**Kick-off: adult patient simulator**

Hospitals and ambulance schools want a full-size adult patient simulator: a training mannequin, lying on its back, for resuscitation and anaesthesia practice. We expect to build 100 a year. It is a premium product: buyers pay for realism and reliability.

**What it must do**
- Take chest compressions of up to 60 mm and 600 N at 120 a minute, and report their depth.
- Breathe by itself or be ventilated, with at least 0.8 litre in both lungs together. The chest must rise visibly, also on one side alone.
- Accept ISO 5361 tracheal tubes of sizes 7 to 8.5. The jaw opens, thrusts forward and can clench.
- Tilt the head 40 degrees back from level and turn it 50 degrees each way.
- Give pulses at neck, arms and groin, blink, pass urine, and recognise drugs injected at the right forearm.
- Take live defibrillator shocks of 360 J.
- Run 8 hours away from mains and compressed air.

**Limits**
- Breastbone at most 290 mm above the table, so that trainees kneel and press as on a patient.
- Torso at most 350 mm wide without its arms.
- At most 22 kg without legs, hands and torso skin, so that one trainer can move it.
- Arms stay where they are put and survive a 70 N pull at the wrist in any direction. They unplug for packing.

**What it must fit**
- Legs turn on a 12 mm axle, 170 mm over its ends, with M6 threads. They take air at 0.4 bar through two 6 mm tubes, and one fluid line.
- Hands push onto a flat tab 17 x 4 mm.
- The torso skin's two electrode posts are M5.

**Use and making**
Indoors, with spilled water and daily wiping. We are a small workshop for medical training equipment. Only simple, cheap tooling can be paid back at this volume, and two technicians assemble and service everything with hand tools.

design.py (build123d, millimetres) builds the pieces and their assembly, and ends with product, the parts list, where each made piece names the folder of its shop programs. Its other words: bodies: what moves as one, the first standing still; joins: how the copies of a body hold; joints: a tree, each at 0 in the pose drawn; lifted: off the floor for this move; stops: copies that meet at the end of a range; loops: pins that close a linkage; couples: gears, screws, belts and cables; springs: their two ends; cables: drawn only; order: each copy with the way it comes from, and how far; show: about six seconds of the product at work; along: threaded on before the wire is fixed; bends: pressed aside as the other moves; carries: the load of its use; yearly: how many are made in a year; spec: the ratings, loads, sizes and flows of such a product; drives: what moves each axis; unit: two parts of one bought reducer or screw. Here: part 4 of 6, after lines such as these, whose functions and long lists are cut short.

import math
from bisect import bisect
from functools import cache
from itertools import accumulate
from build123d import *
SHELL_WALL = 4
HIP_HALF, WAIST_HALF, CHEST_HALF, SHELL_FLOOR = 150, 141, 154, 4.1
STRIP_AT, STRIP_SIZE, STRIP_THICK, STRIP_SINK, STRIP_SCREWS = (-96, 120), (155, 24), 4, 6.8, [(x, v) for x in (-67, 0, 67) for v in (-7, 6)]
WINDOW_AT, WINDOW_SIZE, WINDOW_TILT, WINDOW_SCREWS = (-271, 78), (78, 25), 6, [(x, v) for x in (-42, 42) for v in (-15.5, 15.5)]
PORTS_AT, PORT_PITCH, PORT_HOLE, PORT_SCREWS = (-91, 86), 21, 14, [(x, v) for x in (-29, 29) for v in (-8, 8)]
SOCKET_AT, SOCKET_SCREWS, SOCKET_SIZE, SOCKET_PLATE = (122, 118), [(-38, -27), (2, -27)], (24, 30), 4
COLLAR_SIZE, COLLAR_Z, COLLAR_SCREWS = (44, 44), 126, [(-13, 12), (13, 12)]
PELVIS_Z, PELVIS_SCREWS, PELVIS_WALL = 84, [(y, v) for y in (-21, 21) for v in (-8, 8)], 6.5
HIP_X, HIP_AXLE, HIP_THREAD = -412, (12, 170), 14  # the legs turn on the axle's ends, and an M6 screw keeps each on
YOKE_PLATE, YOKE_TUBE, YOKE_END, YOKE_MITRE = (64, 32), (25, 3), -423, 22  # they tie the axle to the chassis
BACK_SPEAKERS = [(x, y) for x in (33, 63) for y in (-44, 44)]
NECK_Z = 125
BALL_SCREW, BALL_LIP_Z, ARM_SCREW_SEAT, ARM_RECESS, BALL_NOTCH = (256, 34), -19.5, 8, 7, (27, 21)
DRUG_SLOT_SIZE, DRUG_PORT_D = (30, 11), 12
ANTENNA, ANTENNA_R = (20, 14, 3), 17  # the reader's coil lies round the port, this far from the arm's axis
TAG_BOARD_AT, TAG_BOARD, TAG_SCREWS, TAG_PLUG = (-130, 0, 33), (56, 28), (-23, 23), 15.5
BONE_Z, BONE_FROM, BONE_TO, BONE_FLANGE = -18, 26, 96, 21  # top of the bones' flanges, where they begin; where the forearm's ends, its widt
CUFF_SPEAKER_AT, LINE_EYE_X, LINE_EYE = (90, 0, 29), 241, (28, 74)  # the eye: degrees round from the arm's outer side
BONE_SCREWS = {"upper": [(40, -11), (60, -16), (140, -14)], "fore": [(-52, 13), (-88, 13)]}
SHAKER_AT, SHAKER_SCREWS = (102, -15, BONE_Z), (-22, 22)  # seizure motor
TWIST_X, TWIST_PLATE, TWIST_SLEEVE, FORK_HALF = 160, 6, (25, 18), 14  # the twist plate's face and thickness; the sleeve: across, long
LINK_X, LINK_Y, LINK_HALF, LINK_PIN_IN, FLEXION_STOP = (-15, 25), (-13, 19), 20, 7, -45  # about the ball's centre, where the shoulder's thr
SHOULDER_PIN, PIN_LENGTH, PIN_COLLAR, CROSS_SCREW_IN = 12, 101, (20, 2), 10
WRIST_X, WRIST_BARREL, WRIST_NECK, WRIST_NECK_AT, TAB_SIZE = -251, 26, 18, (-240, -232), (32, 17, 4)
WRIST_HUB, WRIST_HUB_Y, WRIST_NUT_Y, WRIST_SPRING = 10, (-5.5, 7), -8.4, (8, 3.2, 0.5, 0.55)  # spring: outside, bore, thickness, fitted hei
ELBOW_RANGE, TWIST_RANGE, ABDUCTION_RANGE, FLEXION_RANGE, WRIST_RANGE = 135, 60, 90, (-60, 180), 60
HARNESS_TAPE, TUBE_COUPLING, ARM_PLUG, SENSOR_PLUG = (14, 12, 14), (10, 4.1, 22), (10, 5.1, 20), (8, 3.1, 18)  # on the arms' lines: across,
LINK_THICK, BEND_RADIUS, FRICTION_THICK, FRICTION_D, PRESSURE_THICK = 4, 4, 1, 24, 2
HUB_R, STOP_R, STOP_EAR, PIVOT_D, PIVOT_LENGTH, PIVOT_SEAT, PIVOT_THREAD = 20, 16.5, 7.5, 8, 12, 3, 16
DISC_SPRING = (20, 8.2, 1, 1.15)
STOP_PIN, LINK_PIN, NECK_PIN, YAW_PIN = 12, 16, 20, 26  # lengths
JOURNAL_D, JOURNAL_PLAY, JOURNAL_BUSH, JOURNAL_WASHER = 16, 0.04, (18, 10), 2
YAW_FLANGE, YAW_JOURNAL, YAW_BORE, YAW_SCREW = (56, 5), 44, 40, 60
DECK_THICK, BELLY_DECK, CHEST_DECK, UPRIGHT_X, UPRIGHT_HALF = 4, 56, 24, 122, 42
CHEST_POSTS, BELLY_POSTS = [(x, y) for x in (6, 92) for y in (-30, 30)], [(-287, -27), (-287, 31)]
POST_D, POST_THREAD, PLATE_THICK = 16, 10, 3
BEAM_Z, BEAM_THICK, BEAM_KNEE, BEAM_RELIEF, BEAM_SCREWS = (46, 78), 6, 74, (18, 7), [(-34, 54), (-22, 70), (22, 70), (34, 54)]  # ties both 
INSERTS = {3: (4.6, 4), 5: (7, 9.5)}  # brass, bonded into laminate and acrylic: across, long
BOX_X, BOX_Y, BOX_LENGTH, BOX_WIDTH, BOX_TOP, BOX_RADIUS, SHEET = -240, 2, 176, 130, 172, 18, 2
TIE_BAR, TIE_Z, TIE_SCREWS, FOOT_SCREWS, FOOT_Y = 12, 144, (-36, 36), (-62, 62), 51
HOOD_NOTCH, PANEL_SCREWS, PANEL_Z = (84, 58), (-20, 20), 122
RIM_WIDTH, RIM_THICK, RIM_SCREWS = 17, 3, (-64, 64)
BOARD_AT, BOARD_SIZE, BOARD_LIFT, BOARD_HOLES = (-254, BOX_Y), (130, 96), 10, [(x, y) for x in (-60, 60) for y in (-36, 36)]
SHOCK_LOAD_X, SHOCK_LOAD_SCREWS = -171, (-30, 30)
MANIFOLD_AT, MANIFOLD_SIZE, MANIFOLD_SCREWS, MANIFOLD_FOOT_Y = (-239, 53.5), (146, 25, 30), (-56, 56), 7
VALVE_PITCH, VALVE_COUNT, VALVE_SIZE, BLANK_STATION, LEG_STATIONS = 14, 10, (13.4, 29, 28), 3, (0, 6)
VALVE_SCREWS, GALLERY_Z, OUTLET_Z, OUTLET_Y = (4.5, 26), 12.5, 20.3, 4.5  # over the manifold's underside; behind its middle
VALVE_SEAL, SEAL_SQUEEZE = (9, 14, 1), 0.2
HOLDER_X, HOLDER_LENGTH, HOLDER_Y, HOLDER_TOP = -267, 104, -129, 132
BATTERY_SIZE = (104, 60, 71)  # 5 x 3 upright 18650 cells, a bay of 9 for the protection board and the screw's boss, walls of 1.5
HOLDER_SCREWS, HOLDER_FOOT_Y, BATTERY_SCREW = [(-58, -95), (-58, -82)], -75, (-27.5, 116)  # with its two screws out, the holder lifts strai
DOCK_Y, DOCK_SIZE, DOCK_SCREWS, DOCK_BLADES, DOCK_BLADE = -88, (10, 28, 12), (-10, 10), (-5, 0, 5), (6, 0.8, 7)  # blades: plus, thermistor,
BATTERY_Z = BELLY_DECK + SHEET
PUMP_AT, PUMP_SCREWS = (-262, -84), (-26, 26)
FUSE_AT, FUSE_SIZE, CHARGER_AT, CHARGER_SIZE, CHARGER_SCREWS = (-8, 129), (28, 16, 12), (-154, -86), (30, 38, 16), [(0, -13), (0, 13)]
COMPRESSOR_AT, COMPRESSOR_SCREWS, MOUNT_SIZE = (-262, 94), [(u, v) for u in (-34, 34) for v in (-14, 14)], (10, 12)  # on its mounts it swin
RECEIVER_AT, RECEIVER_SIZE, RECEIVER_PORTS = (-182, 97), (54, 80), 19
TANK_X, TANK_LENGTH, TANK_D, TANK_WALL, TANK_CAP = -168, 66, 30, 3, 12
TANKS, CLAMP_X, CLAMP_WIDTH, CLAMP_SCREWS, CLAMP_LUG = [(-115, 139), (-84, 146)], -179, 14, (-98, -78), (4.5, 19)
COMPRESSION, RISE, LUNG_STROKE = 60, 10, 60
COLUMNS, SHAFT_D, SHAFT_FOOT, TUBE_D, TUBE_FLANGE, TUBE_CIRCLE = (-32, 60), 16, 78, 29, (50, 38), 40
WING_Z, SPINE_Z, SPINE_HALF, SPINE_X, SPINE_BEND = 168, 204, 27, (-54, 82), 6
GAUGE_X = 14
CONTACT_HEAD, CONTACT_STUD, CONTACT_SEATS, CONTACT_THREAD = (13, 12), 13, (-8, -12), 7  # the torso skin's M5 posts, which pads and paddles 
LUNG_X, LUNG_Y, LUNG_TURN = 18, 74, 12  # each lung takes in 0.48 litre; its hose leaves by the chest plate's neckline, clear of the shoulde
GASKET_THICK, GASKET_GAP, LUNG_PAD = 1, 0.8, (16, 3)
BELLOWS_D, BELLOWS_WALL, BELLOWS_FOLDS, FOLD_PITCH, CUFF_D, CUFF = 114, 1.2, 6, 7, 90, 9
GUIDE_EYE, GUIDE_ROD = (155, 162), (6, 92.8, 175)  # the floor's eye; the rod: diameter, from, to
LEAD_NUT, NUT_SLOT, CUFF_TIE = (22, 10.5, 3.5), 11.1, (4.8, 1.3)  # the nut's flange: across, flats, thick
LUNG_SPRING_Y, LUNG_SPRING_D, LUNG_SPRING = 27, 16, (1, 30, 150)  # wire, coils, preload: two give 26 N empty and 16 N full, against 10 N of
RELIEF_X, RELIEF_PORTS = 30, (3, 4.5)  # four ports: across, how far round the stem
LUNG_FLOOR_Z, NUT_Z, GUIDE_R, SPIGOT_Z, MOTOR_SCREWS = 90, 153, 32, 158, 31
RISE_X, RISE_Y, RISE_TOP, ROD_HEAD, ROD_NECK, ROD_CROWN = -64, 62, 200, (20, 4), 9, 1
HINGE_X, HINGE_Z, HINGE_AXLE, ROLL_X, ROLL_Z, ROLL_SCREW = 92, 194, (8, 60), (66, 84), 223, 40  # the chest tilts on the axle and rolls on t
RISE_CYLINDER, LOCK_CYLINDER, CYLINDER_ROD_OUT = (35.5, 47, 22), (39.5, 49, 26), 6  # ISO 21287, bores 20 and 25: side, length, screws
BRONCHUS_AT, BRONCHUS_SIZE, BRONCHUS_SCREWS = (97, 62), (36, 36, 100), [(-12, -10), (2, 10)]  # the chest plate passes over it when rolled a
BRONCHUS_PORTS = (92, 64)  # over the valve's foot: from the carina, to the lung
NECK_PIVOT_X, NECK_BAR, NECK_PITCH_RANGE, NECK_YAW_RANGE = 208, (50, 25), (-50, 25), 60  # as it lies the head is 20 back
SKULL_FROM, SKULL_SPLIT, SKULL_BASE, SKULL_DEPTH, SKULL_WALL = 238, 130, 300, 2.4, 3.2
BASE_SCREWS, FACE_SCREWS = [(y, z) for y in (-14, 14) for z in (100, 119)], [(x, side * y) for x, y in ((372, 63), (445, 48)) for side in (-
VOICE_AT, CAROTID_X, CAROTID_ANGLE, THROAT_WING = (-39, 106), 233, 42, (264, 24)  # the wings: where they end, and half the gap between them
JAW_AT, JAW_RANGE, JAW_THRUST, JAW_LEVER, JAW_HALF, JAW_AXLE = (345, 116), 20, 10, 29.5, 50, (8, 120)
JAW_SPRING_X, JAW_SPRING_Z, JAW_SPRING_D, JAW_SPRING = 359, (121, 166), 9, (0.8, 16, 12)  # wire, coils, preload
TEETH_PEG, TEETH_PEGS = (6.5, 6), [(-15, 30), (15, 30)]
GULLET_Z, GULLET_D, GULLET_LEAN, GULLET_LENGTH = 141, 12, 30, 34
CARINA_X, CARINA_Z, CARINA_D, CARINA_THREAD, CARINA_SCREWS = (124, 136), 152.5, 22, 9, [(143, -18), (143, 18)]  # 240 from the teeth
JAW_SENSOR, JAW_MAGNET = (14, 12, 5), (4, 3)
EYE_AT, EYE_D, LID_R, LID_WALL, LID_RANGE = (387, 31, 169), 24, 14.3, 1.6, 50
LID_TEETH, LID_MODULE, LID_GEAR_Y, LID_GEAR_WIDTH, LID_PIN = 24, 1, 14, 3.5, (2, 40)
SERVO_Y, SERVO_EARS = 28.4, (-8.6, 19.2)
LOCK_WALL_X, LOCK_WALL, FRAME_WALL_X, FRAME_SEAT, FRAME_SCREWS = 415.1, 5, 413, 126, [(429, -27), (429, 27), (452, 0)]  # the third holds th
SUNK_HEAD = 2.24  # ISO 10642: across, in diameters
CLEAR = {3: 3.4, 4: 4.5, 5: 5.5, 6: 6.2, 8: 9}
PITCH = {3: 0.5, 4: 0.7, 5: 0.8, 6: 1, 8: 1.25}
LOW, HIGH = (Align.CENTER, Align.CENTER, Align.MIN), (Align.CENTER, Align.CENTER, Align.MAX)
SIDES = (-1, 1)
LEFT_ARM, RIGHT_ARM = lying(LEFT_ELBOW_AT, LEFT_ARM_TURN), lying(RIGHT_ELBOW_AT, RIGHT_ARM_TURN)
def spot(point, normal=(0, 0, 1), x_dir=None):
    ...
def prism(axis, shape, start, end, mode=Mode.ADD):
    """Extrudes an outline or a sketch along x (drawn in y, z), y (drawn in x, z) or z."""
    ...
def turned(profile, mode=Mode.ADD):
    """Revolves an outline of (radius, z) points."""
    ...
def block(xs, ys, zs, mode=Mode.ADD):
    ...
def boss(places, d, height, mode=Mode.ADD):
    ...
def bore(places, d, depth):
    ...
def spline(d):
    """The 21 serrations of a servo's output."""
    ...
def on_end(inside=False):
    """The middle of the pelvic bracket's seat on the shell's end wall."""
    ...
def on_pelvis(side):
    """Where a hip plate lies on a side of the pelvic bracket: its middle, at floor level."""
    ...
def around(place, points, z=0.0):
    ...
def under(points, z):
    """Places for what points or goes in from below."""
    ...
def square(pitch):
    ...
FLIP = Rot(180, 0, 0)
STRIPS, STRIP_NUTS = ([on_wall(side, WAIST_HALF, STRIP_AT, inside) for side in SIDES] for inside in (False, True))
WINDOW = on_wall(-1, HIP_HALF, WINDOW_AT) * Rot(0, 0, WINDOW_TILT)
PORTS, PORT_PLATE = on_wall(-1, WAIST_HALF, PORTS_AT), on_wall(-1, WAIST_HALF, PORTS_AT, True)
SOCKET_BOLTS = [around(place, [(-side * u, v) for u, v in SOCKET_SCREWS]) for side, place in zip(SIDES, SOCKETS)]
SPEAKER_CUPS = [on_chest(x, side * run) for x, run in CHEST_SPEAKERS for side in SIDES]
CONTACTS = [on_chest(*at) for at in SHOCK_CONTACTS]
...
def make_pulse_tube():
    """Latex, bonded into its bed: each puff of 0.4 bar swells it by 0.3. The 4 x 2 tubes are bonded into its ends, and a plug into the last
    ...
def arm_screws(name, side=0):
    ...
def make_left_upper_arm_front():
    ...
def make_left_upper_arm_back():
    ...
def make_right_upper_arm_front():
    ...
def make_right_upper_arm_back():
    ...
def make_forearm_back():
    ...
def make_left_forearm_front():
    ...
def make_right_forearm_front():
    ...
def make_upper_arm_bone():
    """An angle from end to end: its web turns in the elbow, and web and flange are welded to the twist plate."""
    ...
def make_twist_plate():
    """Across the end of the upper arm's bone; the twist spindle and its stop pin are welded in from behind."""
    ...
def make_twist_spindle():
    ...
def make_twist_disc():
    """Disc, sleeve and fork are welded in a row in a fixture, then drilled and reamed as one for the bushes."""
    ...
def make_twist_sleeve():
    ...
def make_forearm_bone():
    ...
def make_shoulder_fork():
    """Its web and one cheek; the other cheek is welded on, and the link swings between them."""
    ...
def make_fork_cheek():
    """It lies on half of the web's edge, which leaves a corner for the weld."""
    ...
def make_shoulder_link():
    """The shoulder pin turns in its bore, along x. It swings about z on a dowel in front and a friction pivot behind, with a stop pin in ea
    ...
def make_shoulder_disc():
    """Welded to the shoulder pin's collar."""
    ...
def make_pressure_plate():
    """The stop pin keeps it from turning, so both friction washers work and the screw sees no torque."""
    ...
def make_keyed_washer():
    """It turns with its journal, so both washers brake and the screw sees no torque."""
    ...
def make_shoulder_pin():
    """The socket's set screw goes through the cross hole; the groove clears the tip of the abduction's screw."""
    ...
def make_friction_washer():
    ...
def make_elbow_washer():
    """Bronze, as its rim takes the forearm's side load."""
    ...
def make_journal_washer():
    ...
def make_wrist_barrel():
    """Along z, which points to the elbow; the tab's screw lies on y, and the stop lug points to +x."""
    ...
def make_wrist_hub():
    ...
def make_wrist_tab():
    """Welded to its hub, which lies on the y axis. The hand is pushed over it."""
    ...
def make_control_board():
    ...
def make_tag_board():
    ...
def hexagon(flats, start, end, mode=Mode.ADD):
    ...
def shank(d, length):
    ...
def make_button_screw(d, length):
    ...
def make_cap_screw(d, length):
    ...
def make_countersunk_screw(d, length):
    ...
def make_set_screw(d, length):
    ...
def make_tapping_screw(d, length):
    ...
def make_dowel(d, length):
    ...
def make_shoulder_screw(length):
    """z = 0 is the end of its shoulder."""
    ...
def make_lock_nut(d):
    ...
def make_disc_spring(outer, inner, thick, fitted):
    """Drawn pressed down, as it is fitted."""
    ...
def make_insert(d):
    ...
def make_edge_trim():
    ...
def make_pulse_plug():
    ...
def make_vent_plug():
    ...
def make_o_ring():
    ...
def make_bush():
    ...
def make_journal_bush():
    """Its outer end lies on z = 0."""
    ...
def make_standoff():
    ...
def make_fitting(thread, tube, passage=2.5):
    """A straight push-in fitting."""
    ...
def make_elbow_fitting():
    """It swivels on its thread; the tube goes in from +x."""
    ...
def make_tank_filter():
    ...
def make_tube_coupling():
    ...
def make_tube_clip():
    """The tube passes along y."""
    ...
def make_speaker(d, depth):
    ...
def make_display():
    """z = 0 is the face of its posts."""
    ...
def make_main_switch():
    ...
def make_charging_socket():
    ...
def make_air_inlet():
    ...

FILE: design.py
def seal_block(mode=Mode.ADD):
    """A valve's seal round both its ports."""
    (width, height, thick), z = VALVE_SEAL, (GALLERY_Z + OUTLET_Z) / 2
    block((-width / 2, width / 2), (SEAL_SQUEEZE - thick, SEAL_SQUEEZE), (z - height / 2, z + height / 2), mode)
    bore([spot((0, SEAL_SQUEEZE, z), (0, 1, 0)) for z in (GALLERY_Z, OUTLET_Z)], 2.5, 6)


def make_valve():
    """Its port face lies on y = 0, with a screw on each side of the ports; z = 0 is the manifold's underside."""
    width, depth, height = VALVE_SIZE
    with BuildPart() as valve:
        prism("z", [(-width / 2, 0), (-width / 2, -depth, 1.2), (width / 2, -depth, 1.2), (width / 2, 0)], 1, 1 + height)
        bore([spot((0, 0, z), (0, 1, 0)) for z in VALVE_SCREWS], CLEAR[3], depth)
        seal_block(Mode.SUBTRACT)
    return valve.part


def make_valve_seal():
    with BuildPart() as seal:
        seal_block()
    return seal.part


def make_valve_plug():
    with BuildPart() as plug:
        block((-4, 4), (-17, -5), (1 + VALVE_SIZE[2], 7 + VALVE_SIZE[2]))
        block((-3, 3), (-VALVE_SIZE[1], -17), (1 + VALVE_SIZE[2], 2 + VALVE_SIZE[2]))
    return plug.part


def make_battery():
    with BuildPart() as pack:
        Box(*BATTERY_SIZE, align=LOW)
        fillet(pack.edges().filter_by(Axis.X), 4)
        bore([spot((BATTERY_SCREW[0], -BATTERY_SIZE[1] / 2, BATTERY_SCREW[1] - BATTERY_Z), (0, -1, 0))], 4, 8)
        dock_blades(BATTERY_SIZE[0] / 2, DOCK_Y - BATTERY_Y, 0, Mode.SUBTRACT)
    return pack.part


def cased_unit(length, width, height):
    """A finned case that is screwed on from behind."""
    with BuildPart() as case:
        Box(length, width, height, align=LOW)
        with Locations((0, 0, height)):
            with GridLocations(8, 0, int(length / 8) - 1, 1):
                Box(3, width, 3, align=HIGH, mode=Mode.SUBTRACT)
        bore([Pos(u, 0, 0) * FLIP for u in PANEL_SCREWS], 3, 6)
    return case.part


def make_computer():
    return cased_unit(90, 58, 24)


def make_amplifier():
    return cased_unit(100, 50, 18)


def footed_motor(d, length, screws):
    """A round unit along x on a foot."""
    with BuildPart() as unit:
        prism("z", [(u, v, 3) for u, v in ((screws[0] - 5, -6), (screws[1] + 5, -6), (screws[1] + 5, 6), (screws[0] - 5, 6))], 0, 2)
        boss([spot((-length / 2, 0, d / 2 + 1), (1, 0, 0))], d, length)
        bore([(u, 0, 2) for u in screws], CLEAR[3], 2)
    return unit.part


def make_fluid_pump():
    return footed_motor(18, 42, PUMP_SCREWS)


def make_seizure_motor():
    return footed_motor(26, 34, SHAKER_SCREWS)


def make_shock_load():
    return footed_motor(24, 50, SHOCK_LOAD_SCREWS)


def make_compressor():
    with BuildPart() as compressor:
        block((-42, 42), (-20, 20), (0, 9))
        boss([spot((-42, 0, 27), (1, 0, 0))], 38, 52)
        prism("y", [(10, 9), (42, 9), (42, 56, 5), (10, 56, 5)], -20, 20)
        boss([spot((42, 0, 44), (1, 0, 0))], 7, 8)
        bore(under(COMPRESSOR_SCREWS, 0), 4, 7)
    return compressor.part


def make_compressor_mount():
    r, height = MOUNT_SIZE[0] / 2, MOUNT_SIZE[1]
    with BuildPart() as mount:
        turned([(0, 0), (r, 0), (r, 5), (r / 2, 8, 1.5), (r, height - 1.5), (r, height), (2, height), (2, height + 6), (0, height + 6)])
        bore([FLIP], 4, 5)
    return mount.part


def make_air_receiver():
    r, height = RECEIVER_SIZE[0] / 2, RECEIVER_SIZE[1]
    with BuildPart() as receiver:
        turned([(0, 0), (r, 0, 9), (r, height, 5), (0, height)])
        bore([(*at, height) for at in RECEIVER_HOLES], 5, 5)
        bore([FLIP], 5, 8)
    return receiver.part


def make_regulator():
    """It stands on its inlet; the outlet points to -x, the setting screw up."""
    with BuildPart() as regulator:
        turned([(0, -4), (2.5, -4), (2.5, 0), (8, 0), (8, 24), (5, 27), (5, 36), (0, 36)])
        boss([spot((0, 0, 12), (-1, 0, 0))], 11, 22)
        bore([spot((-22, 0, 12), (-1, 0, 0))], 6, 13)
    return regulator.part


def make_inlet_regulator():
    """It stands on its outlet; the tube goes in from above."""
    with BuildPart() as regulator:
        hexagon(12, 0, 5)
        turned([(0, -4), (2.5, -4), (2.5, 0), (5.9, 0), (5.9, 5), (7.5, 5), (7.5, 24), (6, 26), (6, 36), (0, 36)])
        bore([(0, 0, 36)], 6, 15)
    return regulator.part


def make_safety_valve():
    with BuildPart() as valve:
        hexagon(8, 0, 4)
        turned([(0, -4), (2.5, -4), (2.5, 0), (3.9, 0), (3.9, 19), (3, 20), (0, 20)])
        bore([Pos(0, 0, -4) * FLIP], 3, 9)
        bore([spot((4, 0, 10), (1, 0, 0))], 3, 8)
    return valve.part


def dock_blades(x, y, foot, mode=Mode.ADD):
    """The blades that stand out of the dock's face at x, or their slots in the pack."""
    reach, thick, high = DOCK_BLADE
    for v in DOCK_BLADES:
        block((x - reach, x), (y + v - thick / 2, y + v + thick / 2), (foot, foot + high + 2 * (mode == Mode.SUBTRACT)), mode)


def make_battery_dock():
    with BuildPart() as dock:
        Box(*DOCK_SIZE, align=LOW)
        chamfer(dock.edges().group_by(Axis.Z)[-1], 1)
        dock_blades(-DOCK_SIZE[0] / 2, 0, SHEET + 1)
        bore(under([(0, v) for v in DOCK_SCREWS], 0), 3, 6)
    return dock.part


def make_battery_fuse():
    with BuildPart() as holder:
        Box(*FUSE_SIZE, align=LOW)
        fillet(holder.edges().filter_by(Axis.Z), 3)
    return holder.part


def make_charger():
    with BuildPart() as charger:
        Box(*CHARGER_SIZE, align=LOW)
        fillet(charger.edges().filter_by(Axis.Z), 2)
        bore(under(CHARGER_SCREWS, 0), 4, 6)
    return charger.part


def make_bronchial_valve():
    """A motorised restrictor with a pressure sensor; both hoses go in at +x."""
    length, width, height = BRONCHUS_SIZE
    with BuildPart() as valve:
        Box(length, width, height, align=LOW)
        fillet(valve.edges().filter_by(Axis.Z), 3)
        ports = [spot((length / 2, 0, z), (1, 0, 0)) for z in BRONCHUS_PORTS]
        boss(ports, 15, 8)
        bore([p * Pos(0, 0, 8) for p in ports], 10.2, 16)
        bore([Pos(*at) * FLIP for at in BRONCHUS_SCREWS], 4, 8)
    return valve.part


def make_gauge_body():
    with BuildPart() as body:
        boss([(0, 0, 0)], 13, 104)
        bore([(0, 0, 104)], 6.1, 92)
        bore([FLIP], 4, 8)
    return body.part


def make_gauge_rod():
    top = SPINE_Z - CHEST_DECK
    with BuildPart() as rod:
        turned([(0, 76), (3, 76), (3, top - 10), (4.5, top - 10), (4.5, top), (0, top)])
        bore([(0, 0, top)], 4, 8)
    return rod.part


def make_cylinder_body(side, length, screws):
    """Along z from its rear face; the ports face -y, and the front one is the vent."""
    half = side / 2
    with BuildPart() as body:
        prism("z", [(u * half, v * half, 3.5) for u, v in ((-1, -1), (1, -1), (1, 1), (-1, 1))], 0, length)
        for way in SIDES:
            block((way * (half - 3), way * half), (-2.6, 2.6), (12, length - 12), Mode.SUBTRACT)
        bore([(*at, length) for at in square(screws)] + [Pos(*at) * FLIP for at in square(screws)], 5, 10)
        bore([spot((0, -half, z), (0, -1, 0)) for z in (6, length - 6)], 5, 4.5)
        bore([(0, 0, length)], 10.1, length - 12)
    return body.part


def make_cylinder_rod(length):
    top = length + CYLINDER_ROD_OUT
    with BuildPart() as rod:
        turned([(0, 12), (5, 12), (5, top - 0.5), (4.5, top), (0, top)])
        bore([(0, 0, top)], 6, 12)
    return rod.part


def make_lung_motor():
    """Its face lies on z = 0, the screw hangs down, and the encoder is on top."""
    with BuildPart() as motor:
        Box(42.3, 42.3, 34, align=LOW)
        chamfer(motor.edges().filter_by(Axis.Z), 4.5)
        boss([FLIP], 22, 2)
        boss([(0, 0, 34)], 28, 9)
        bore([Pos(0, 0, -2) * FLIP], 8.1, 30)
        bore([Pos(*at) * FLIP for at in square(MOTOR_SCREWS)], 3, 4.5)
    return motor.part


def make_lung_screw():
    with BuildPart() as screw:
        turned([*shank(8, 76), (4, 28), (0, 28)])
    return screw.part


def make_lung_nut():
    across, flats, thick = LEAD_NUT
    with BuildPart() as nut:
        turned([(4, 0), (across / 2, 0), (across / 2, thick), (5.1, thick), (5.1, 14), (4.3, 15), (4, 15)])
        block((-across, across), (-flats / 2, flats / 2), (0, 15), Mode.INTERSECT)
        bore([(side * 8, 0, thick) for side in SIDES], 3.5, thick)
    return nut.part


def make_relief_valve():
    """Its lip lies on z = 0, outside the lung; water drains here too."""
    with BuildPart() as valve:
        turned([(0, -1.8), (3, -1.6), (8, -0.4), (8, 0), (1.25, 0), (1.25, 4), (1.7, 4), (0.8, 7), (0, 7)])
    return valve.part


def make_cable_tie(d, width, thick):
    """Drawn round a diameter on the z axis, from z = 0 up; its head lies at -x."""
    with BuildPart() as tie:
        turned([(d / 2, 0), (d / 2 + thick, 0), (d / 2 + thick, width), (d / 2, width)])
        block((-d / 2 - thick / 2, -d / 2 - 4 * thick), (-0.8 * width, 0.8 * width), (0, width))
    return tie.part


def make_rise_sensor():
    """It lies in a slot of its cylinder."""
    half, length = RISE_CYLINDER[0] / 2, RISE_CYLINDER[1]
    with BuildPart() as sensor:
        block((half - 3, half + 2), (-2.6, 2.6), (12.5, length - 12.5))
    return sensor.part


def make_e_clip():
    with BuildPart() as clip:
        with BuildSketch():
            Circle(5.5)
            Circle(2.5, mode=Mode.SUBTRACT)
            Rectangle(6, 4.1, align=(Align.MIN, Align.CENTER), mode=Mode.SUBTRACT)
        extrude(amount=0.7)
    return clip.part


def make_servo_case():
    """The underside of its ears lies on z = 0, its output on the z axis."""
    with BuildPart() as case:
        block((-16.7, 6.1), (-6.1, 6.1), (-15.9, 6.8))
        block((-21.45, 10.85), (-6.1, 6.1), (0, 2.5))
        boss([(0, 0, 6.8)], 11.6, 4)
        bore([(0, 0, 10.8)], 4.9, 2)
        bore([(-u, 0, 2.5) for u in SERVO_EARS], 2.3, 2.5)
    return case.part


def make_servo_output():
    with BuildPart() as output:
        prism("z", spline(4.8), 8.8, 14.2)
    return output.part


def make_gullet_valve():
    """Its flange lies on z = 0; the lips of its bill are shut."""
    r = GULLET_D / 2
    with BuildPart() as valve:
        turned([(r - 1.2, -6), (r + 0.15, -6), (r + 0.15, 0), (r + 1.8, 0), (r + 1.8, 1.5), (r - 1, 1.5), (1, 11), (0, 11), (0, 9.5), (r - 1.2, -0.5)])
    return valve.part


def make_drug_port():
    """A female Luer, ISO 80369-7, on a flange."""
    r = DRUG_PORT_D / 2 - 0.1
    with BuildPart() as port:
        turned([(0.8, -9), (1.5, -9), (2, 0), (r, 0), (r, 1.5), (3.4, 1.5), (3.4, 6), (3.9, 6), (3.9, 7.5), (2.15, 7.5), (1.9, 0.5), (0.8, 0)])
    return port.part


def make_flow_sensor():
    with BuildPart() as sensor:
        Box(*(size - 0.3 for size in DRUG_SLOT_SIZE), 7, align=LOW)
        fillet(sensor.edges().filter_by(Axis.Z), 1.5)
    return sensor.part


def make_jaw_sensor():
    with BuildPart() as sensor:
        Box(*JAW_SENSOR, align=LOW)
    return sensor.part


def make_jaw_magnet():
    with BuildPart() as magnet:
        boss([(0, 0, 0)], *JAW_MAGNET)
    return magnet.part


def make_eyeball():
    with BuildPart() as eye:
        Sphere(EYE_D / 2)
        boss([FLIP], 6, 17)
        block((-9, 9), (-9, 9), (EYE_D / 2 - 1.6, EYE_D), Mode.SUBTRACT)
        bore([spot((0, EYE_D, 0), (0, 1, 0))], 2.05, 2 * EYE_D)
    return eye.part


def make_iris():
    with BuildPart() as iris:
        Sphere(EYE_D / 2)
        block((-9, 9), (-9, 9), (EYE_D / 2 - 1.6, EYE_D), Mode.INTERSECT)
        bore([(0, 0, EYE_D / 2)], 3, 0.6)
    return iris.part


def make_nut():
    with BuildPart() as nut:
        hexagon(10, 0, 5.2)
        Hole(3)
    return nut.part


def make_screw_plug():
    with BuildPart() as plug:
        turned([*shank(10, 8), (5, 0), (7, 0), (7, 3), (0, 3)])
        hexagon(5, -2, 3, Mode.SUBTRACT)
    return plug.part


if __name__ == "__main__":
    m3x4, m3x6, m3x8, m3x10, m3x12, m4x6, m4x8, m4x10, m5x10, m5x12, m8x16 = (make_button_screw(*size) for size in (
        (3, 4), (3, 6), (3, 8), (3, 10), (3, 12), (4, 6), (4, 8), (4, 10), (5, 10), (5, 12), (8, 16)))
    st2x6, st3x9, st3x13, st3x16, st4x13 = (make_tapping_screw(*size) for size in ((2.2, 6.5), (2.9, 9.5), (2.9, 13), (2.9, 16), (3.9, 13)))
    valve_screw, wrist_screw, pelvic_screw, strip_screw = make_cap_screw(3, 35), make_cap_screw(3, 20), make_cap_screw(5, 25), make_countersunk_screw(3, 12)
    sunk_screw, cross_screw, m3_nut, m6_nut, m3_insert, m5_insert = make_countersunk_screw(4, 12), make_set_screw(5, 20), make_lock_nut(3), make_lock_nut(6), make_insert(3), make_insert(5)
    stop_pin, link_pin, neck_pin, yaw_pin, lid_pin = *(make_dowel(PIVOT_D, length) for length in (STOP_PIN, LINK_PIN, NECK_PIN, YAW_PIN)), make_dowel(*LID_PIN)
    side_strip, inner_strip, collar_plate, collar_clamp, hip_plate = make_side_strip(), make_inner_strip(), make_collar_plate(), make_collar_clamp(), make_hip_plate()
    shoulder_plate, shoulder_socket, chest_post, belly_post = make_shoulder_plate(), make_shoulder_socket(), make_chest_post(), make_belly_post()
    side_panel, tie_bar, standoff, valve, valve_plug, edge_trim = make_side_panel(), make_tie_bar(), make_standoff(), make_valve(), make_valve_plug(), make_edge_trim()
    fitting, leg_fitting, vent_plug, pulse_plug = make_fitting(5, 4), make_fitting(5, 6), make_vent_plug(), make_pulse_plug()
    throttle, valve_seal, compressor_mount, tape = make_fitting(5, 4, 0.25), make_valve_seal(), make_compressor_mount(), ring(*HARNESS_TAPE)
    coupling, arm_plug = make_tube_coupling(), ring(*ARM_PLUG)
    tank_tube, plain_cap, filler_cap, bronchial_valve, speaker, small_speaker = make_tank_tube(), make_tank_cap(), make_filler_cap(), make_bronchial_valve(), make_speaker(28, 5), make_speaker(20, 4)
    guide_tube, guide_shaft, bush, buffer, chest_spring, washer = make_guide_tube(), make_guide_shaft(), make_bush(), make_buffer(), make_chest_spring(), ring(24, 8.4, 2)
    lung_lid, lung_floor, bellows, gasket, guide_rod, e_clip = make_lung_lid(), make_lung_floor(), make_bellows(), make_lung_gasket(), make_guide_rod(), make_e_clip()
    lung_motor, lung_screw, lung_nut, lung_pad, rod_head = make_lung_motor(), make_lung_screw(), make_lung_nut(), make_lung_pad(), make_rod_head()
    lung_spring, relief_valve, cuff_tie, rebound_ring, rise_sensor = make_lung_spring(), make_relief_valve(), make_cable_tie(CUFF_D + 2 * BELLOWS_WALL, *CUFF_TIE), make_rebound_ring(), make_rise_sensor()
    cylinder, cylinder_rod, contact, nut = make_cylinder_body(*RISE_CYLINDER), make_cylinder_rod(RISE_CYLINDER[1]), make_shock_contact(), make_nut()
    teeth, pulse_tube, head_cheek = make_teeth(), make_pulse_tube(), make_head_cheek()
    servo, servo_output, pinion, eyeball, iris = make_servo_case(), make_servo_output(), make_lid_pinion(), make_eyeball(), make_iris()
    friction_washer, pressure_plate, disc_spring, shoulder_screw, nut_washer = make_friction_washer(), make_pressure_plate(), make_disc_spring(*DISC_SPRING), make_shoulder_screw(PIVOT_LENGTH), ring(12, 6.4, 1.6)
    forearm_back, upper_bone, fore_bone, seizure_motor = make_forearm_back(), make_upper_arm_bone(), make_forearm_bone(), make_seizure_motor()
    shoulder_fork, second_cheek, shoulder_link, shoulder_disc, shoulder_pin = make_shoulder_fork(), make_fork_cheek(), make_shoulder_link(), make_shoulder_disc(), make_shoulder_pin()
    twist_plate, twist_spindle, twist_disc, twist_sleeve = make_twist_plate(), make_twist_spindle(), make_twist_disc(), make_twist_sleeve()
    journal_bush, journal_washer, keyed_washer, elbow_washer = make_journal_bush(), make_journal_washer(), make_keyed_washer(), make_elbow_washer()
    barrel, hub, tab, o_ring, wrist_spring = make_wrist_barrel(), make_wrist_hub(), make_wrist_tab(), make_o_ring(), make_disc_spring(*WRIST_SPRING)
    belly_under, chest_under, spine_top = BELLY_DECK - DECK_THICK, CHEST_DECK - DECK_THICK, SPINE_Z + PLATE_THICK
    motor_face, rim_y = WING_Z + PLATE_THICK + GASKET_GAP, (RIM_WIDTH - BOX_WIDTH) / 2
    board_holes = [(BOARD_AT[0] + u, BOARD_AT[1] + v) for u, v in BOARD_HOLES]
    assembly = Compound(children=[
        Location() * make_back_shell(),  # Back shell-1
        *[place * side_strip for place in STRIPS],  # Side strip
        *[place * inner_strip for place in STRIP_NUTS],  # Inner strip
        *[p * m3_insert for place in STRIPS for p in around(place, STRIP_SCREWS, -SHELL_WALL - 0.03 - STRIP_THICK)],  # Strip insert
        *[p * strip_screw for place in STRIPS for p in around(place, STRIP_SCREWS, STRIP_THICK + (3 * SUNK_HEAD - STRIP_SINK) / 2)],  # Strip screw
        WINDOW * Pos(0, 0, -SHELL_WALL - 0.03) * make_display(),  # Display-1
        *[p * m3x8 for p in around(WINDOW, WINDOW_SCREWS)],  # Display screw
        PORT_PLATE * make_port_plate(),  # Port plate-1
        PORT_PLATE * Pos(PORT_PITCH, 0, 0) * FLIP * make_main_switch(),  # Main switch-1
        PORT_PLATE * FLIP * make_charging_socket(),  # Charging socket-1
        PORT_PLATE * Pos(-PORT_PITCH, 0, 0) * FLIP * make_air_inlet(),  # Air inlet-1
        *[p * m3x8 for p in around(PORTS, PORT_SCREWS)],  # Port screw
        SOCKET_SEATS[0] * Pos(0, 0, SOCKET_PLATE) * Rot(0, 180, 0) * shoulder_plate,  # Shoulder plate-1
        SOCKET_SEATS[1] * shoulder_plate,  # Shoulder plate-2
        *[place * shoulder_socket for place in SOCKET_SEATS],  # Shoulder socket

        *[place * spot((0, SOCKET_SIZE[0] / 2 - 2, SOCKET_SIZE[1] - CROSS_SCREW_IN), (0, 1, 0)) * cross_screw for place in SOCKET_SEATS],  # Socket set screw
        *[p * m4x8 for places in SOCKET_BOLTS for p in places],  # Shoulder plate screw
        Location() * make_shoulder_beam(),  # Shoulder beam-1
        *[spot((UPRIGHT_X + BEAM_THICK, *at), (1, 0, 0)) * m5x12 for at in BEAM_SCREWS],  # Beam screw
        *[place * collar_plate for place in COLLARS],  # Collar plate
        *[p * m3_insert for place in COLLARS for p in around(place, COLLAR_SCREWS)],  # Collar insert
        *[place * Pos(0, 0, STRIP_THICK) * collar_clamp for place in COLLARS],  # Collar clamp
        *[p * m3x6 for place in COLLARS for p in around(place, COLLAR_SCREWS, STRIP_THICK + 3)],  # Collar screw
        on_end(True) * make_pelvic_strip(),  # Pelvic strip-1
        Location() * make_pelvic_bracket(),  # Pelvic bracket-1
        YOKE * make_yoke_plate(),  # Yoke plate-1
        Location() * make_yoke_tube(),  # Yoke tube-1
        *[p * pelvic_screw for p in around(YOKE, PELVIS_SCREWS, DECK_THICK)],  # Pelvic screw
        spot((HIP_X, -HIP_AXLE[1] / 2, PELVIS_Z), (0, 1, 0), (0, 0, 1)) * make_hip_axle(),  # Hip axle-1
        Pos(HIP_X, 0, PELVIS_Z + YOKE_TUBE[0] / 2) * make_set_screw(5, YOKE_TUBE[0]),  # Axle set screw-1
        TUBE_CLIP * make_tube_clip(),  # Tube clip-1
        *[on_pelvis(side) * hip_plate for side in SIDES],  # Hip plate
        *[place * pulse_tube for place in FEMORALS],  # Femoral pulse
        *[p * speaker for p in under(BACK_SPEAKERS, SHELL_FLOOR)],  # Back speaker
        *[Pos(*at, SHELL_FLOOR) * chest_post for at in CHEST_POSTS],  # Chest post
        *[Pos(*at, SHELL_FLOOR) * belly_post for at in BELLY_POSTS],  # Belly post
        *[p * sunk_screw for p in under(CHEST_POSTS + BELLY_POSTS, SHELL_FLOOR - SHELL_WALL)],  # Shell screw
        Location() * make_chassis(),  # Chassis-1
        *[Pos(*at, z) * m4x10 for places, z in ((CHEST_POSTS, CHEST_DECK), (BELLY_POSTS, BELLY_DECK)) for at in places],  # Post screw
        *[Pos(LUNG_X, side * LUNG_Y, CHEST_DECK) * lung_pad for side in SIDES],  # Lung pad
        *[place * side_panel for place in PANELS],  # Side panel
        *[place * Pos(u, FOOT_Y, BELLY_DECK + SHEET) * m4x6 for place in PANELS for u in FOOT_SCREWS],  # Foot screw
        *[BOX * Pos(side * TIE_X, 0, TIE_Z) * tie_bar for side in SIDES],  # Tie bar
        *[place * spot((side * TIE_X, BOX_WIDTH / 2, TIE_Z), (0, 1, 0)) * m4x8 for place in PANELS for side in SIDES],  # Tie screw
        *[Pos(*at, BELLY_DECK) * standoff for at in board_holes],  # Standoff
        Pos(*BOARD_AT, BELLY_DECK + BOARD_LIFT) * make_control_board(),  # Control board-1
        *[Pos(*at, BELLY_DECK + BOARD_LIFT + 1.6) * m3x6 for at in board_holes],  # Board screw
        PANELS[0] * spot((0, BOX_WIDTH / 2 - SHEET, PANEL_Z), (0, -1, 0), (1, 0, 0)) * make_amplifier(),  # Amplifier-1
        PANELS[1] * spot((0, BOX_WIDTH / 2 - SHEET, PANEL_Z), (0, -1, 0), (1, 0, 0)) * make_computer(),  # Computer-1
        *[place * spot((u, BOX_WIDTH / 2, PANEL_Z), (0, 1, 0)) * m3x6 for place in PANELS for u in PANEL_SCREWS],  # Panel screw
        Pos(SHOCK_LOAD_X, BOX_Y, BELLY_DECK) * Rot(0, 0, 90) * make_shock_load(),  # Shock load-1
        *[Pos(SHOCK_LOAD_X, BOX_Y + v, BELLY_DECK + 2) * m3x6 for v in SHOCK_LOAD_SCREWS],  # Load screw
        BOX * make_hood(),  # Hood-1
        *[place * Pos((BOX_LENGTH - SHEET) / 2, 0, 0) * edge_trim for place in PANELS],  # Edge trim
        *[place * spot((BOX_LENGTH / 2, y, TIE_Z), (1, 0, 0)) * m4x8 for place in PANELS for y in TIE_SCREWS],  # Hood screw
        BOX * make_enclosure_rim(),  # Enclosure rim-1
        *[BOX * Pos(u, rim_y, BOX_TOP + RIM_THICK) * m3x10 for u in RIM_SCREWS],  # Rim screw
        *[BOX * Pos(u, rim_y, BOX_TOP - SHEET) * FLIP * m3_nut for u in RIM_SCREWS],  # Rim nut
        MANIFOLD * make_manifold(),  # Manifold-1
        *[MANIFOLD * p * m4x8 for p in under([(u, MANIFOLD_FOOT_Y) for u in MANIFOLD_SCREWS], -SHEET)],  # Manifold screw
        *[place * valve for place in VALVES],  # Valve
        *[place * valve_plug for place in VALVES],  # Valve plug
        *[place * valve_seal for place in VALVES],  # Valve seal
        *[place * spot((0, -VALVE_SIZE[1], z), (0, -1, 0)) * valve_screw for place in VALVES for z in VALVE_SCREWS],  # Valve screw
        *[place * fitting for k, place in enumerate(OUTLETS[:-3]) if k not in (BLANK_STATION, *LEG_STATIONS)],  # Outlet fitting
        MANIFOLD * TANK_AIR * fitting,  # Tank fitting-2
        OUTLETS[-3] * make_fitting(5, 4, 0.5),  # Lock throttle-1
        *[place * throttle for place in OUTLETS[-2:]],  # Rise throttle
        *[OUTLETS[k] * leg_fitting for k in LEG_STATIONS],  # Leg fitting
        OUTLETS[BLANK_STATION] * make_set_screw(5, 5),  # Port blank-1
        MANIFOLD * spot((MANIFOLD_SIZE[0] / 2, 0, GALLERY_Z), (1, 0, 0)) * make_screw_plug(),  # Gallery plug-1
        MANIFOLD * spot((-MANIFOLD_SIZE[0] / 2, 0, GALLERY_Z), (-1, 0, 0)) * make_fitting(10, 6),  # Supply fitting-1
        *[place * leg_fitting for place in (MANIFOLD * HIGH_PORT, *AIR_PORTS[1:3])],  # Air fitting
        Pos(*RECEIVER_AT, BELLY_DECK) * make_air_receiver(),  # Air receiver-1
        Pos(*RECEIVER_AT, belly_under) * FLIP * m5x10,  # Receiver screw-1
        AIR_PORTS[0] * make_regulator(),  # Regulator-1
        AIR_PORTS[3] * make_inlet_regulator(),  # Inlet regulator-1
        AIR_PORTS[4] * make_safety_valve(),  # Safety valve-1
        COMPRESSOR * make_compressor(),  # Compressor-1
        *[Pos(*at, BELLY_DECK) * compressor_mount for at in MOUNTS],  # Compressor mount
        *[p * m4x8 for p in under(MOUNTS, belly_under)],  # Compressor screw
        Pos(HOLDER_X, 0, 0) * make_battery_holder(),  # Battery holder-1
        *[Pos(HOLDER_X + u, y, BATTERY_Z) * m4x6 for u, y in HOLDER_SCREWS],  # Holder screw
        Pos(HOLDER_X, BATTERY_Y, BATTERY_Z) * make_battery(),  # Battery-1
        spot((HOLDER_X + BATTERY_SCREW[0], HOLDER_Y, BATTERY_SCREW[1]), (0, -1, 0)) * m4x8,  # Battery screw-1
        DOCK * make_battery_dock(),  # Battery dock-1
        *[DOCK * p * m3x8 for p in under([(0, v) for v in DOCK_SCREWS], -DECK_THICK)],  # Dock screw
        FUSE * make_battery_fuse(),  # Battery fuse-1
        Pos(*CHARGER_AT, BELLY_DECK) * make_charger(),  # Charger-1
        *[p * m4x8 for p in under(CHARGER_HOLES, belly_under)],  # Charger screw
        Pos(*PUMP_AT, HOLDER_TOP) * make_fluid_pump(),  # Fluid pump-1
        *[Pos(PUMP_AT[0] + u, PUMP_AT[1], HOLDER_TOP + 2) * m3x4 for u in PUMP_SCREWS],  # Pump screw
        Pos(CLAMP_X, 0, 0) * make_tank_clamp(),  # Tank clamp-1
        *[p * st4x13 for p in under([(CLAMP_X, y) for y in CLAMP_SCREWS], belly_under)],  # Clamp screw
        *[spot((TANK_X, *at), (1, 0, 0)) * tank_tube for at in TANKS],  # Tank tube
        *[place * plain_cap for place in TANK_ENDS[::2]],  # Tank cap
        *[place * filler_cap for place in TANK_ENDS[1::2]],  # Filler cap
        *[place * Pos(0, 0, -INSERTS[5][1]) * m5_insert for place in TANK_SEATS],  # Tank insert
        TANK_SEATS[0] * fitting,  # Tank check valve-1
        TANK_ELBOW * make_elbow_fitting(),  # Tank elbow-1
        TANK_FILTER * make_tank_filter(),  # Tank filter-1
        TANK_SEATS[2] * fitting,  # Tank fitting-1
        TANK_SEATS[3] * vent_plug,  # Vent plug-1
        *[place * vent_plug for place in TANK_SEATS[4:]],  # Filler plug
        *[spot((CLAMP_X, y - CLAMP_LUG[0], z + CLAMP_LUG[1]), (0, -1, 0)) * st3x13 for y, z in TANKS],  # Ring screw
        *[place * bronchial_valve for place in BRONCHI],  # Bronchial valve
        *[place * p * m4x10 for place in BRONCHI for p in under(BRONCHUS_SCREWS, -DECK_THICK)],  # Bronchial screw
        *[Pos(x, 0, CHEST_DECK) * guide_tube for x in COLUMNS],  # Guide tube
        *[Pos(x, 0, 0) * p * m4x10 for x in COLUMNS for p in under(TUBE_SCREWS, chest_under)],  # Tube screw
        *[Pos(x, 0, TUBE_TOP) * bush for x in COLUMNS],  # Upper bush
        *[Pos(x, 0, TUBE_STEP) * FLIP * bush for x in COLUMNS],  # Lower bush
        *[Pos(x, 0, SHAFT_FOOT) * rebound_ring for x in COLUMNS],  # Rebound ring
        *[Pos(x, 0, TUBE_TOP + 1) * buffer for x in COLUMNS],  # Buffer
        *[Pos(x, 0, CHEST_DECK + TUBE_FLANGE[1]) * chest_spring for x in COLUMNS],  # Chest spring
        Pos(GAUGE_X, 0, CHEST_DECK) * make_gauge_body(),  # Depth gauge-1
        Pos(GAUGE_X, 0, CHEST_DECK) * make_gauge_rod(),  # Gauge rod-1
        Pos(GAUGE_X, 0, chest_under) * FLIP * m4x10,  # Gauge screw-1
        Pos(GAUGE_X, 0, spine_top) * m4x8,  # Gauge rod screw-1
        Location() * make_carriage(),  # Carriage-1
        *[Pos(x, 0, SHAFT_FOOT) * guide_shaft for x in COLUMNS],  # Guide shaft
        *[Pos(x, 0, spine_top) * m8x16 for x in COLUMNS],  # Shaft screw
        *[Pos(x, 0, SHAFT_FOOT - 2) * washer for x in COLUMNS],  # Stop washer
        *[Pos(x, 0, SHAFT_FOOT - 2) * FLIP * m8x16 for x in COLUMNS],  # Stop screw
        *[place * Pos(0, 0, motor_face) * lung_motor for place in LUNGS],  # Lung motor
        *[place * Pos(0, 0, motor_face) * lung_screw for place in LUNGS],  # Lead screw
        *[place * Pos(0, 0, NUT_Z) * lung_nut for place in LUNGS],  # Lead nut
        *[place * Pos(0, side * LUNG_SPRING_Y, LUNG_ROOM[0]) * lung_spring for place in LUNGS for side in SIDES],  # Lung spring
        *[place * Pos(0, 0, z - (GASKET_THICK + GASKET_GAP) / 2) * gasket for place in LUNGS for z in (WING_Z, motor_face)],  # Lung gasket
        *[place * lung_lid for place in LUNGS],  # Lung lid
        *[place * p * m3x12 for place in LUNGS for p in under(square(MOTOR_SCREWS), WING_Z - GASKET_GAP - 4)],  # Motor screw
        *[place * Pos(-GUIDE_R, 0, GUIDE_ROD[1]) * guide_rod for place in LUNGS],  # Guide rod
        *[place * Pos(-GUIDE_R, 0, GUIDE_EYE[0] - LUNG_STROKE - 0.72) * e_clip for place in LUNGS],  # Rod clip
        *[place * lung_floor for place in LUNGS],  # Lung floor
        *[place * bellows for place in LUNGS],  # Bellows
        *[place * Pos(RELIEF_X, 0, LUNG_FLOOR_Z - 2) * relief_valve for place in LUNGS],  # Relief valve
        *[place * Pos(0, 0, LUNG_FLOOR_Z) * cuff_tie for place in LUNGS],  # Floor tie
        *[place * Pos(0, 0, CUFF_TOP) * FLIP * cuff_tie for place in LUNGS],  # Lid tie
        *[place * cylinder for place in RISERS],  # Rise cylinder
        *[place * cylinder_rod for place in RISERS],  # Rise rod
        *[place * spot((0, -size[0] / 2, 6), (0, -1, 0)) * fitting for place, size in ((RISERS[0], RISE_CYLINDER), (RISERS[1], RISE_CYLINDER), (LOCK, LOCK_CYLINDER))],  # Cylinder fitting
        *[p * m5x10 for place in RISERS for p in around(place, square(RISE_CYLINDER[2])[::3], RISE_CYLINDER[1] + PLATE_THICK)],  # Cylinder screw
        *[Pos(RISE_X, side * RISE_Y, WING_Z + CYLINDER_ROD_OUT) * rod_head for side in SIDES],  # Rod head
        *[place * Rot(0, 0, 90 - side * 90) * rise_sensor for side, place in zip(SIDES, RISERS)],  # Rise sensor
        Location() * make_chest_gimbal(),  # Chest gimbal-1
        spot((HINGE_X, -HINGE_AXLE[1] / 2, HINGE_Z), (0, 1, 0)) * make_dowel(*HINGE_AXLE),  # Chest axle-1
        ROLL_STEP * make_shoulder_screw(ROLL_SCREW),  # Roll screw-1
        ROLL_STEP * Pos(0, 0, -3) * FLIP * m6_nut,  # Roll nut-1
        Location() * make_chest_plate(),  # Chest plate-1
        Location() * make_chest_frame(),  # Chest frame-1
        *[place * Pos(0, 0, -3) * small_speaker for place in SPEAKER_CUPS],  # Chest speaker
        *[place * Pos(0, 0, CONTACT_SEATS[0]) * contact for place in CONTACTS],  # Shock contact
        *[place * Pos(0, 0, CONTACT_SEATS[1]) * FLIP * nut_washer for place in CONTACTS],  # Contact washer
        *[place * Pos(0, 0, CONTACT_SEATS[1] - 1.6) * FLIP * nut for place in CONTACTS],  # Contact nut
        *[place * friction_washer for place in PIVOTS[:ELBOW]],  # Inner friction washer
        *[place * Pos(0, 0, STACK[0]) * friction_washer for place in (*PIVOTS[:ELBOW], PIVOTS[YAW])],  # Outer friction washer
        *[place * Pos(0, 0, z) * elbow_washer for place in PIVOTS[ELBOW:YAW] for z in (0, STACK[0])],  # Elbow washer
        *[place * Pos(0, 0, STACK[1]) * pressure_plate for place in PIVOTS],  # Pressure plate
        *[place * Pos(0, 0, STACK[3]) * turn * disc_spring for place in PIVOTS for turn in (FLIP, Location())],  # Disc spring
        *[place * Pos(0, 0, STACK[4] - PIVOT_LENGTH) * shoulder_screw for place in PIVOTS[:YAW]],  # Pivot screw
        PIVOTS[YAW] * Pos(0, 0, STACK[4] - YAW_SCREW) * make_shoulder_screw(YAW_SCREW),  # Yaw screw-1
        *[place * Pos(0, 0, -LINK_THICK) * FLIP * nut_washer for place in PIVOTS[ELBOW:YAW]],  # Nut washer
        *[place * Pos(0, 0, -LINK_THICK - 1.6) * FLIP * m6_nut for place in PIVOTS[ELBOW:YAW]],  # Pivot nut
        *[place * Pos(STOP_R, 0, -LINK_THICK) * stop_pin for place in PIVOTS[ELBOW:YAW]],  # Stop pin
        *[arm * spot((TWIST_X - TWIST_PLATE, 0, STOP_R), (1, 0, 0)) * stop_pin for arm in ARMS],  # Twist stop pin
        *[link * LINK_FRONT * Pos(STOP_R, 0, -LINK_PIN_IN) * stop_pin for link in LINKS],  # Front stop pin
        *[link * place * link_pin for link in LINKS for place in LINK_PINS],  # Link pin
        *[place * Pos(STOP_R, 0, -PIVOT_LENGTH) * neck_pin for place in PIVOTS[PITCH_PIVOT:ELBOW]],  # Neck stop pin
        NECK_FACE * Pos(STOP_R, 0, -PIVOT_LENGTH) * yaw_pin,  # Yaw stop pin-1
        *[face * journal_bush for face in (*JOURNAL_FACES, NECK_FACE * Pos(0, 0, JOURNAL_BUSH[1] + 3 - YAW_BORE), NECK_FACE)],  # Journal bush
        *[face * journal_washer for face in (*JOURNAL_FACES, NECK_FACE)],  # Journal washer
        *[place * Pos(0, 0, JOURNAL_WASHER) * keyed_washer for place in JOURNALS],  # Keyed washer
        *[place * Pos(0, 0, KEYED_TOP + n * DISC_SPRING[3]) * turn * disc_spring for place in JOURNALS for n, turn in ((0, Location()), (2, FLIP), (2, Location()))],  # Journal spring
        *[place * Pos(0, 0, KEYED_TOP + 3 * DISC_SPRING[3] - PIVOT_LENGTH) * shoulder_screw for place in JOURNALS],  # Journal screw
        PIVOTS[YAW] * make_neck_spindle(),  # Neck spindle-1
        *[p * m5x10 for p in around(PIVOTS[YAW], FLANGE_HOLES, YAW_FLANGE[1])],  # Flange screw
        Location() * make_neck_bar(),  # Neck bar-1
        *[spot((NECK_PIVOT_X, side * (NECK_BAR[0] / 2 + FRICTION_THICK + LINK_THICK / 2) + LINK_THICK / 2, NECK_Z), (0, -1, 0), (1, 0, 0)) * head_cheek for side in SIDES],  # Head cheek
        Location() * make_head_bracket(),  # Head bracket-1
        Location() * make_skull(),  # Skull-1
        Location() * make_throat(),  # Throat-1
        *[spot((SKULL_BASE - LINK_THICK, *at), (-1, 0, 0)) * st4x13 for at in BASE_SCREWS],  # Skull screw
        spot((SKULL_BASE + 6, *VOICE_AT), (-1, 0, 0)) * speaker,  # Voice speaker-1
        *[place * pulse_tube for place in CAROTIDS],  # Carotid pulse
        Location() * make_airway(),  # Airway-1
        Location() * make_larynx(),  # Larynx-1
        GULLET * Pos(0, 0, GULLET_LENGTH) * make_gullet_valve(),  # Gullet valve-1
        Location() * make_carina(),  # Carina-1
        *[Pos(*at, NECK_Z + NECK_BAR[1] / 2 + 3) * m4x10 for at in CARINA_SCREWS],  # Carina screw
        Pos(MAGNET_SEAT.position.X - JAW_SENSOR[0] / 2 - 3, 0, JAW_STOP_Z) * make_jaw_sensor(),  # Jaw sensor-1
        MAGNET_SEAT * Pos(0, 0, 0.3) * make_jaw_magnet(),  # Jaw magnet-1
        Location() * make_jaw(),  # Jaw-1
        spot((JAW_AT[0], -JAW_AXLE[1] / 2, JAW_AT[1]), (0, 1, 0)) * make_dowel(*JAW_AXLE),  # Jaw axle-1
        Pos(JAW_SPRING_X, 0, JAW_SPRING_Z[0]) * make_jaw_spring(),  # Jaw spring-1
        *[place * teeth for place in TEETH],  # Teeth
        *[place * p * st3x9 for place in TEETH for p in under(TEETH_PEGS, GUM_BACK)],  # Teeth screw
        Location() * make_eye_frame(),  # Eye frame-1
        *[Pos(*at, FRAME_SEAT + 3) * st4x13 for at in FRAME_SCREWS],  # Frame screw
        LOCK * make_cylinder_body(*LOCK_CYLINDER),  # Lock cylinder-1
        LOCK * make_cylinder_rod(LOCK_CYLINDER[1]),  # Lock rod-1
        *[LOCK * p * m5x12 for p in under(square(LOCK_CYLINDER[2])[::3], -LOCK_WALL)],  # Lock screw
        *[place * servo for place in SERVOS],  # Lid servo
        *[place * servo_output for place in SERVOS],  # Servo output
        *[place * p * st2x6 for place in SERVOS for p in under([(-u, 0) for u in SERVO_EARS], 0)],  # Servo screw
        *[place * Pos(0, 0, SERVO_Y - LID_GEAR_Y - LID_GEAR_WIDTH) * pinion for place in SERVOS],  # Lid pinion
        *[place * eyeball for place in EYES],  # Eyeball
        *[place * iris for place in EYES],  # Iris
        *[place * spot((0, side * 16, 0), (0, -side, 0)) * lid_pin for side, place in zip(SIDES, EYES)],  # Lid pin
        EYES[0] * make_left_eyelid(),  # Left eyelid-1
        EYES[1] * make_right_eyelid(),  # Right eyelid-1
        Location() * make_face_plate(),  # Face plate-1
        *[Pos(*at, SKULL_SPLIT + 5) * st3x13 for at in FACE_SCREWS],  # Face screw

        Location() * make_head_skin(),  # Head skin-1
        LEFT_ARM * make_left_upper_arm_back(),  # Left upper arm back-1
        LEFT_ARM * make_left_upper_arm_front(),  # Left upper arm front-1
        RIGHT_ARM * make_right_upper_arm_back(),  # Right upper arm back-1
        RIGHT_ARM * make_right_upper_arm_front(),  # Right upper arm front-1
        *[arm * p * st3x16 for side, arm in zip(SIDES, ARMS) for p in under(arm_screws("upper", side), -ARM_SCREW_SEAT)],  # Upper arm screw
        *[arm * upper_bone for arm in ARMS],  # Upper arm bone
        *[arm * Pos(*at, BONE_Z) * st4x13 for arm in ARMS for at in BONE_SCREWS["upper"]],  # Upper bone screw
        *[arm * Pos(*SHAKER_AT) * seizure_motor for arm in ARMS],  # Seizure motor
        *[arm * Pos(*SHAKER_AT) * Pos(u, 0, 2) * m3x6 for arm in ARMS for u in SHAKER_SCREWS],  # Seizure screw
        *[place * pulse_tube for place in BRACHIALS],  # Brachial pulse
        *[arm * twist_plate for arm in ARMS],  # Twist plate
        *[place * twist_spindle for place in JOURNALS[:FLEXION]],  # Twist spindle
        *[place * Pos(0, 0, -TWIST_HOUSING) * twist_disc for place in JOURNALS[:FLEXION]],  # Twist disc
        *[place * Pos(0, 0, LINK_THICK - TWIST_HOUSING) * twist_sleeve for place in JOURNALS[:FLEXION]],  # Twist sleeve
        *[place * shoulder_fork for place in FORKS],  # Shoulder fork
        *[place * second_cheek for place in FORKS],  # Fork cheek
        *[place * shoulder_link for place in LINKS],  # Shoulder link
        *[link * Rot(FLEXION_STOP - side * sum(FLEXION_RANGE) / 2 - 90, 0, 0) * LINK_ENDS[1] * Pos(0, 0, JOURNAL_WASHER) * shoulder_disc for side, link in zip(SIDES, LINKS)],  # Shoulder disc
        *[place * shoulder_pin for place in JOURNALS[FLEXION:]],  # Shoulder pin
        *[arm * forearm_back for arm in ARMS],  # Forearm back
        LEFT_ARM * make_left_forearm_front(),  # Left forearm front-1
        RIGHT_ARM * make_right_forearm_front(),  # Right forearm front-1
        *[arm * p * st3x16 for arm in ARMS for p in under(arm_screws("fore"), -ARM_SCREW_SEAT)],  # Forearm screw
        *[arm * fore_bone for arm in ARMS],  # Forearm bone
        *[arm * Pos(*at, BONE_Z) * st4x13 for arm in ARMS for at in BONE_SCREWS["fore"]],  # Forearm bone screw
        *[place * pulse_tube for place in RADIALS],  # Radial pulse
        *[place * pulse_plug for place in PULSE_ENDS],  # Pulse plug
        RIGHT_ARM * Pos(*TAG_BOARD_AT) * make_tag_board(),  # Tag board-1
        *[RIGHT_ARM * Pos(*TAG_BOARD_AT) * Pos(u, 0, 1.6) * st3x9 for u in TAG_SCREWS],  # Tag screw
        RIGHT_ARM * DRUG_SEATS[0] * make_flow_sensor(),  # Flow sensor-1
        RIGHT_ARM * DRUG_SEATS[1] * ring(*ANTENNA),  # Antenna-1
        RIGHT_ARM * DRUG_SEATS[1] * Pos(0, 0, ANTENNA[2] + 1.5) * make_drug_port(),  # Drug port-1
        LEFT_ARM * Pos(*CUFF_SPEAKER_AT) * small_speaker,  # Cuff speaker-1
        *[place * tape for place in TAPES],  # Harness tape
        *[place * coupling for place in COUPLINGS],  # Tube coupling
        *[place * arm_plug for place in ARM_PLUGS],  # Arm plug
        SENSOR_SEAT * ring(*SENSOR_PLUG),  # Sensor plug-1
        *[place * barrel for place in WRISTS],  # Wrist barrel
        *[place * Pos(0, 0, sum(WRIST_NECK_AT) / 2 - WRIST_X) * o_ring for place in WRISTS],  # Wrist O-ring
        *[place * spot((0, WRIST_HUB_Y[0], 0), (0, 1, 0)) * hub for place in WRISTS],  # Wrist hub
        *[place * Rot(0, 90, 0) * tab for place in WRISTS],  # Wrist tab
        *[place * spot((0, WRIST_HUB_Y[1], 0), (0, 1, 0)) * wrist_spring for place in WRISTS],  # Wrist spring
        *[place * spot((0, WRIST_HUB_Y[1] + WRIST_SPRING[3], 0), (0, 1, 0)) * wrist_screw for place in WRISTS],  # Wrist screw
        *[place * spot((0, WRIST_NUT_Y, 0), (0, -1, 0), (1, 0, 0)) * m3_nut for place in WRISTS],  # Wrist nut
    ])


def made(name, material, finish, folder=None, **more):
    return {name: {"folder": folder or name.lower().replace(" ", "_"), "material": material, "finish": finish, **more}}


def standard(size, *names, finish="stainless steel"):
    return {name: {"bought": size, "finish": finish} for name in names}


def unit(name, sold_as, material, finish, grams, *threads, **more):
    return {name: {"bought": sold_as, "material": material, "finish": finish, "grams": grams, **({"threads": sum(threads, [])} if threads else {}), **more}}


def thread(d, starts, length, male=False, pitch=None, way=(0, 0, 1)):
    pitch = pitch or PITCH[d]
    return [{"male": male, "d": d, "pitch": pitch, "from": list(p), "to": [a + length * b for a, b in zip(p, way)]} for p in starts]


def copies(name, count, part=None):
    """Names of count copies; with part, those of the left (0) or the right (1) side."""
    return [f"{name}-{k + 1 + (part or 0) * count}" for k in range(count)]


def one(part, *names):
    return [f"{name}-{part + 1}" for name in names]


def at(place, *point):
    return [round(v, 3) for v in (place * Pos(*point)).position]


def way(place, *direction):
    return [round(v, 5) for v in (place * Pos(*direction)).position - place.position]


def put(names, source=None, travel=40, **more):
    names = [n if n[0] == "@" or n[-1].isdigit() else f"{n}-1" for n in ([names] if isinstance(names, str) else names)]
    return {"put": names, **({"from": list(source), "travel": travel} if source else {}), **more}


def group(name, steps, source, travel, **more):
    """Built aside, then put in as one."""
    return [{"group": name, "steps": steps}, put(f"@{name}", source, travel, **more)]


UP, DOWN, HEADWARD, FOOTWARD = (0, 0, 1), (0, 0, -1), (1, 0, 0), (-1, 0, 0)
HANDS = list(enumerate(("left", "right")))
TANK_CAPS = [*one(0, "Tank cap", "Filler cap"), *one(1, "Tank cap", "Filler cap"), *copies("Filler cap", 2)]  # of each port
TANK_FITTINGS = ["Tank check valve", "Tank elbow", "Tank fitting", "Vent plug", *copies("Filler plug", 2)]
NECK_PIVOTS, NECK_BUSHES = (PITCH_PIVOT, PITCH_PIVOT + 1, YAW), copies("Journal bush", 2, len(JOURNALS))


def pivot_parts(k):
    """A friction pivot's inner washer, outer washer, screw and stop pin."""
    if k == YAW:
        return f"Journal washer-{len(JOURNAL_FACES) + 1}", f"Outer friction washer-{ELBOW + 1}", "Yaw screw-1", "Yaw stop pin-1"
    washers = copies("Elbow washer", 2, k - ELBOW) if k >= ELBOW else one(k, "Inner friction washer", "Outer friction washer")
    return *washers, f"Pivot screw-{k + 1}", (copies("Link pin", 3, k % 2), one(k % 2, "Neck stop pin"), one(k % 2, "Stop pin"))[k // 2][0]


def stop_pin(k):
    return pivot_parts(k)[3]


def pivot_nut(k):
    return one(k - ELBOW, "Nut washer", "Pivot nut") if ELBOW <= k < YAW else []
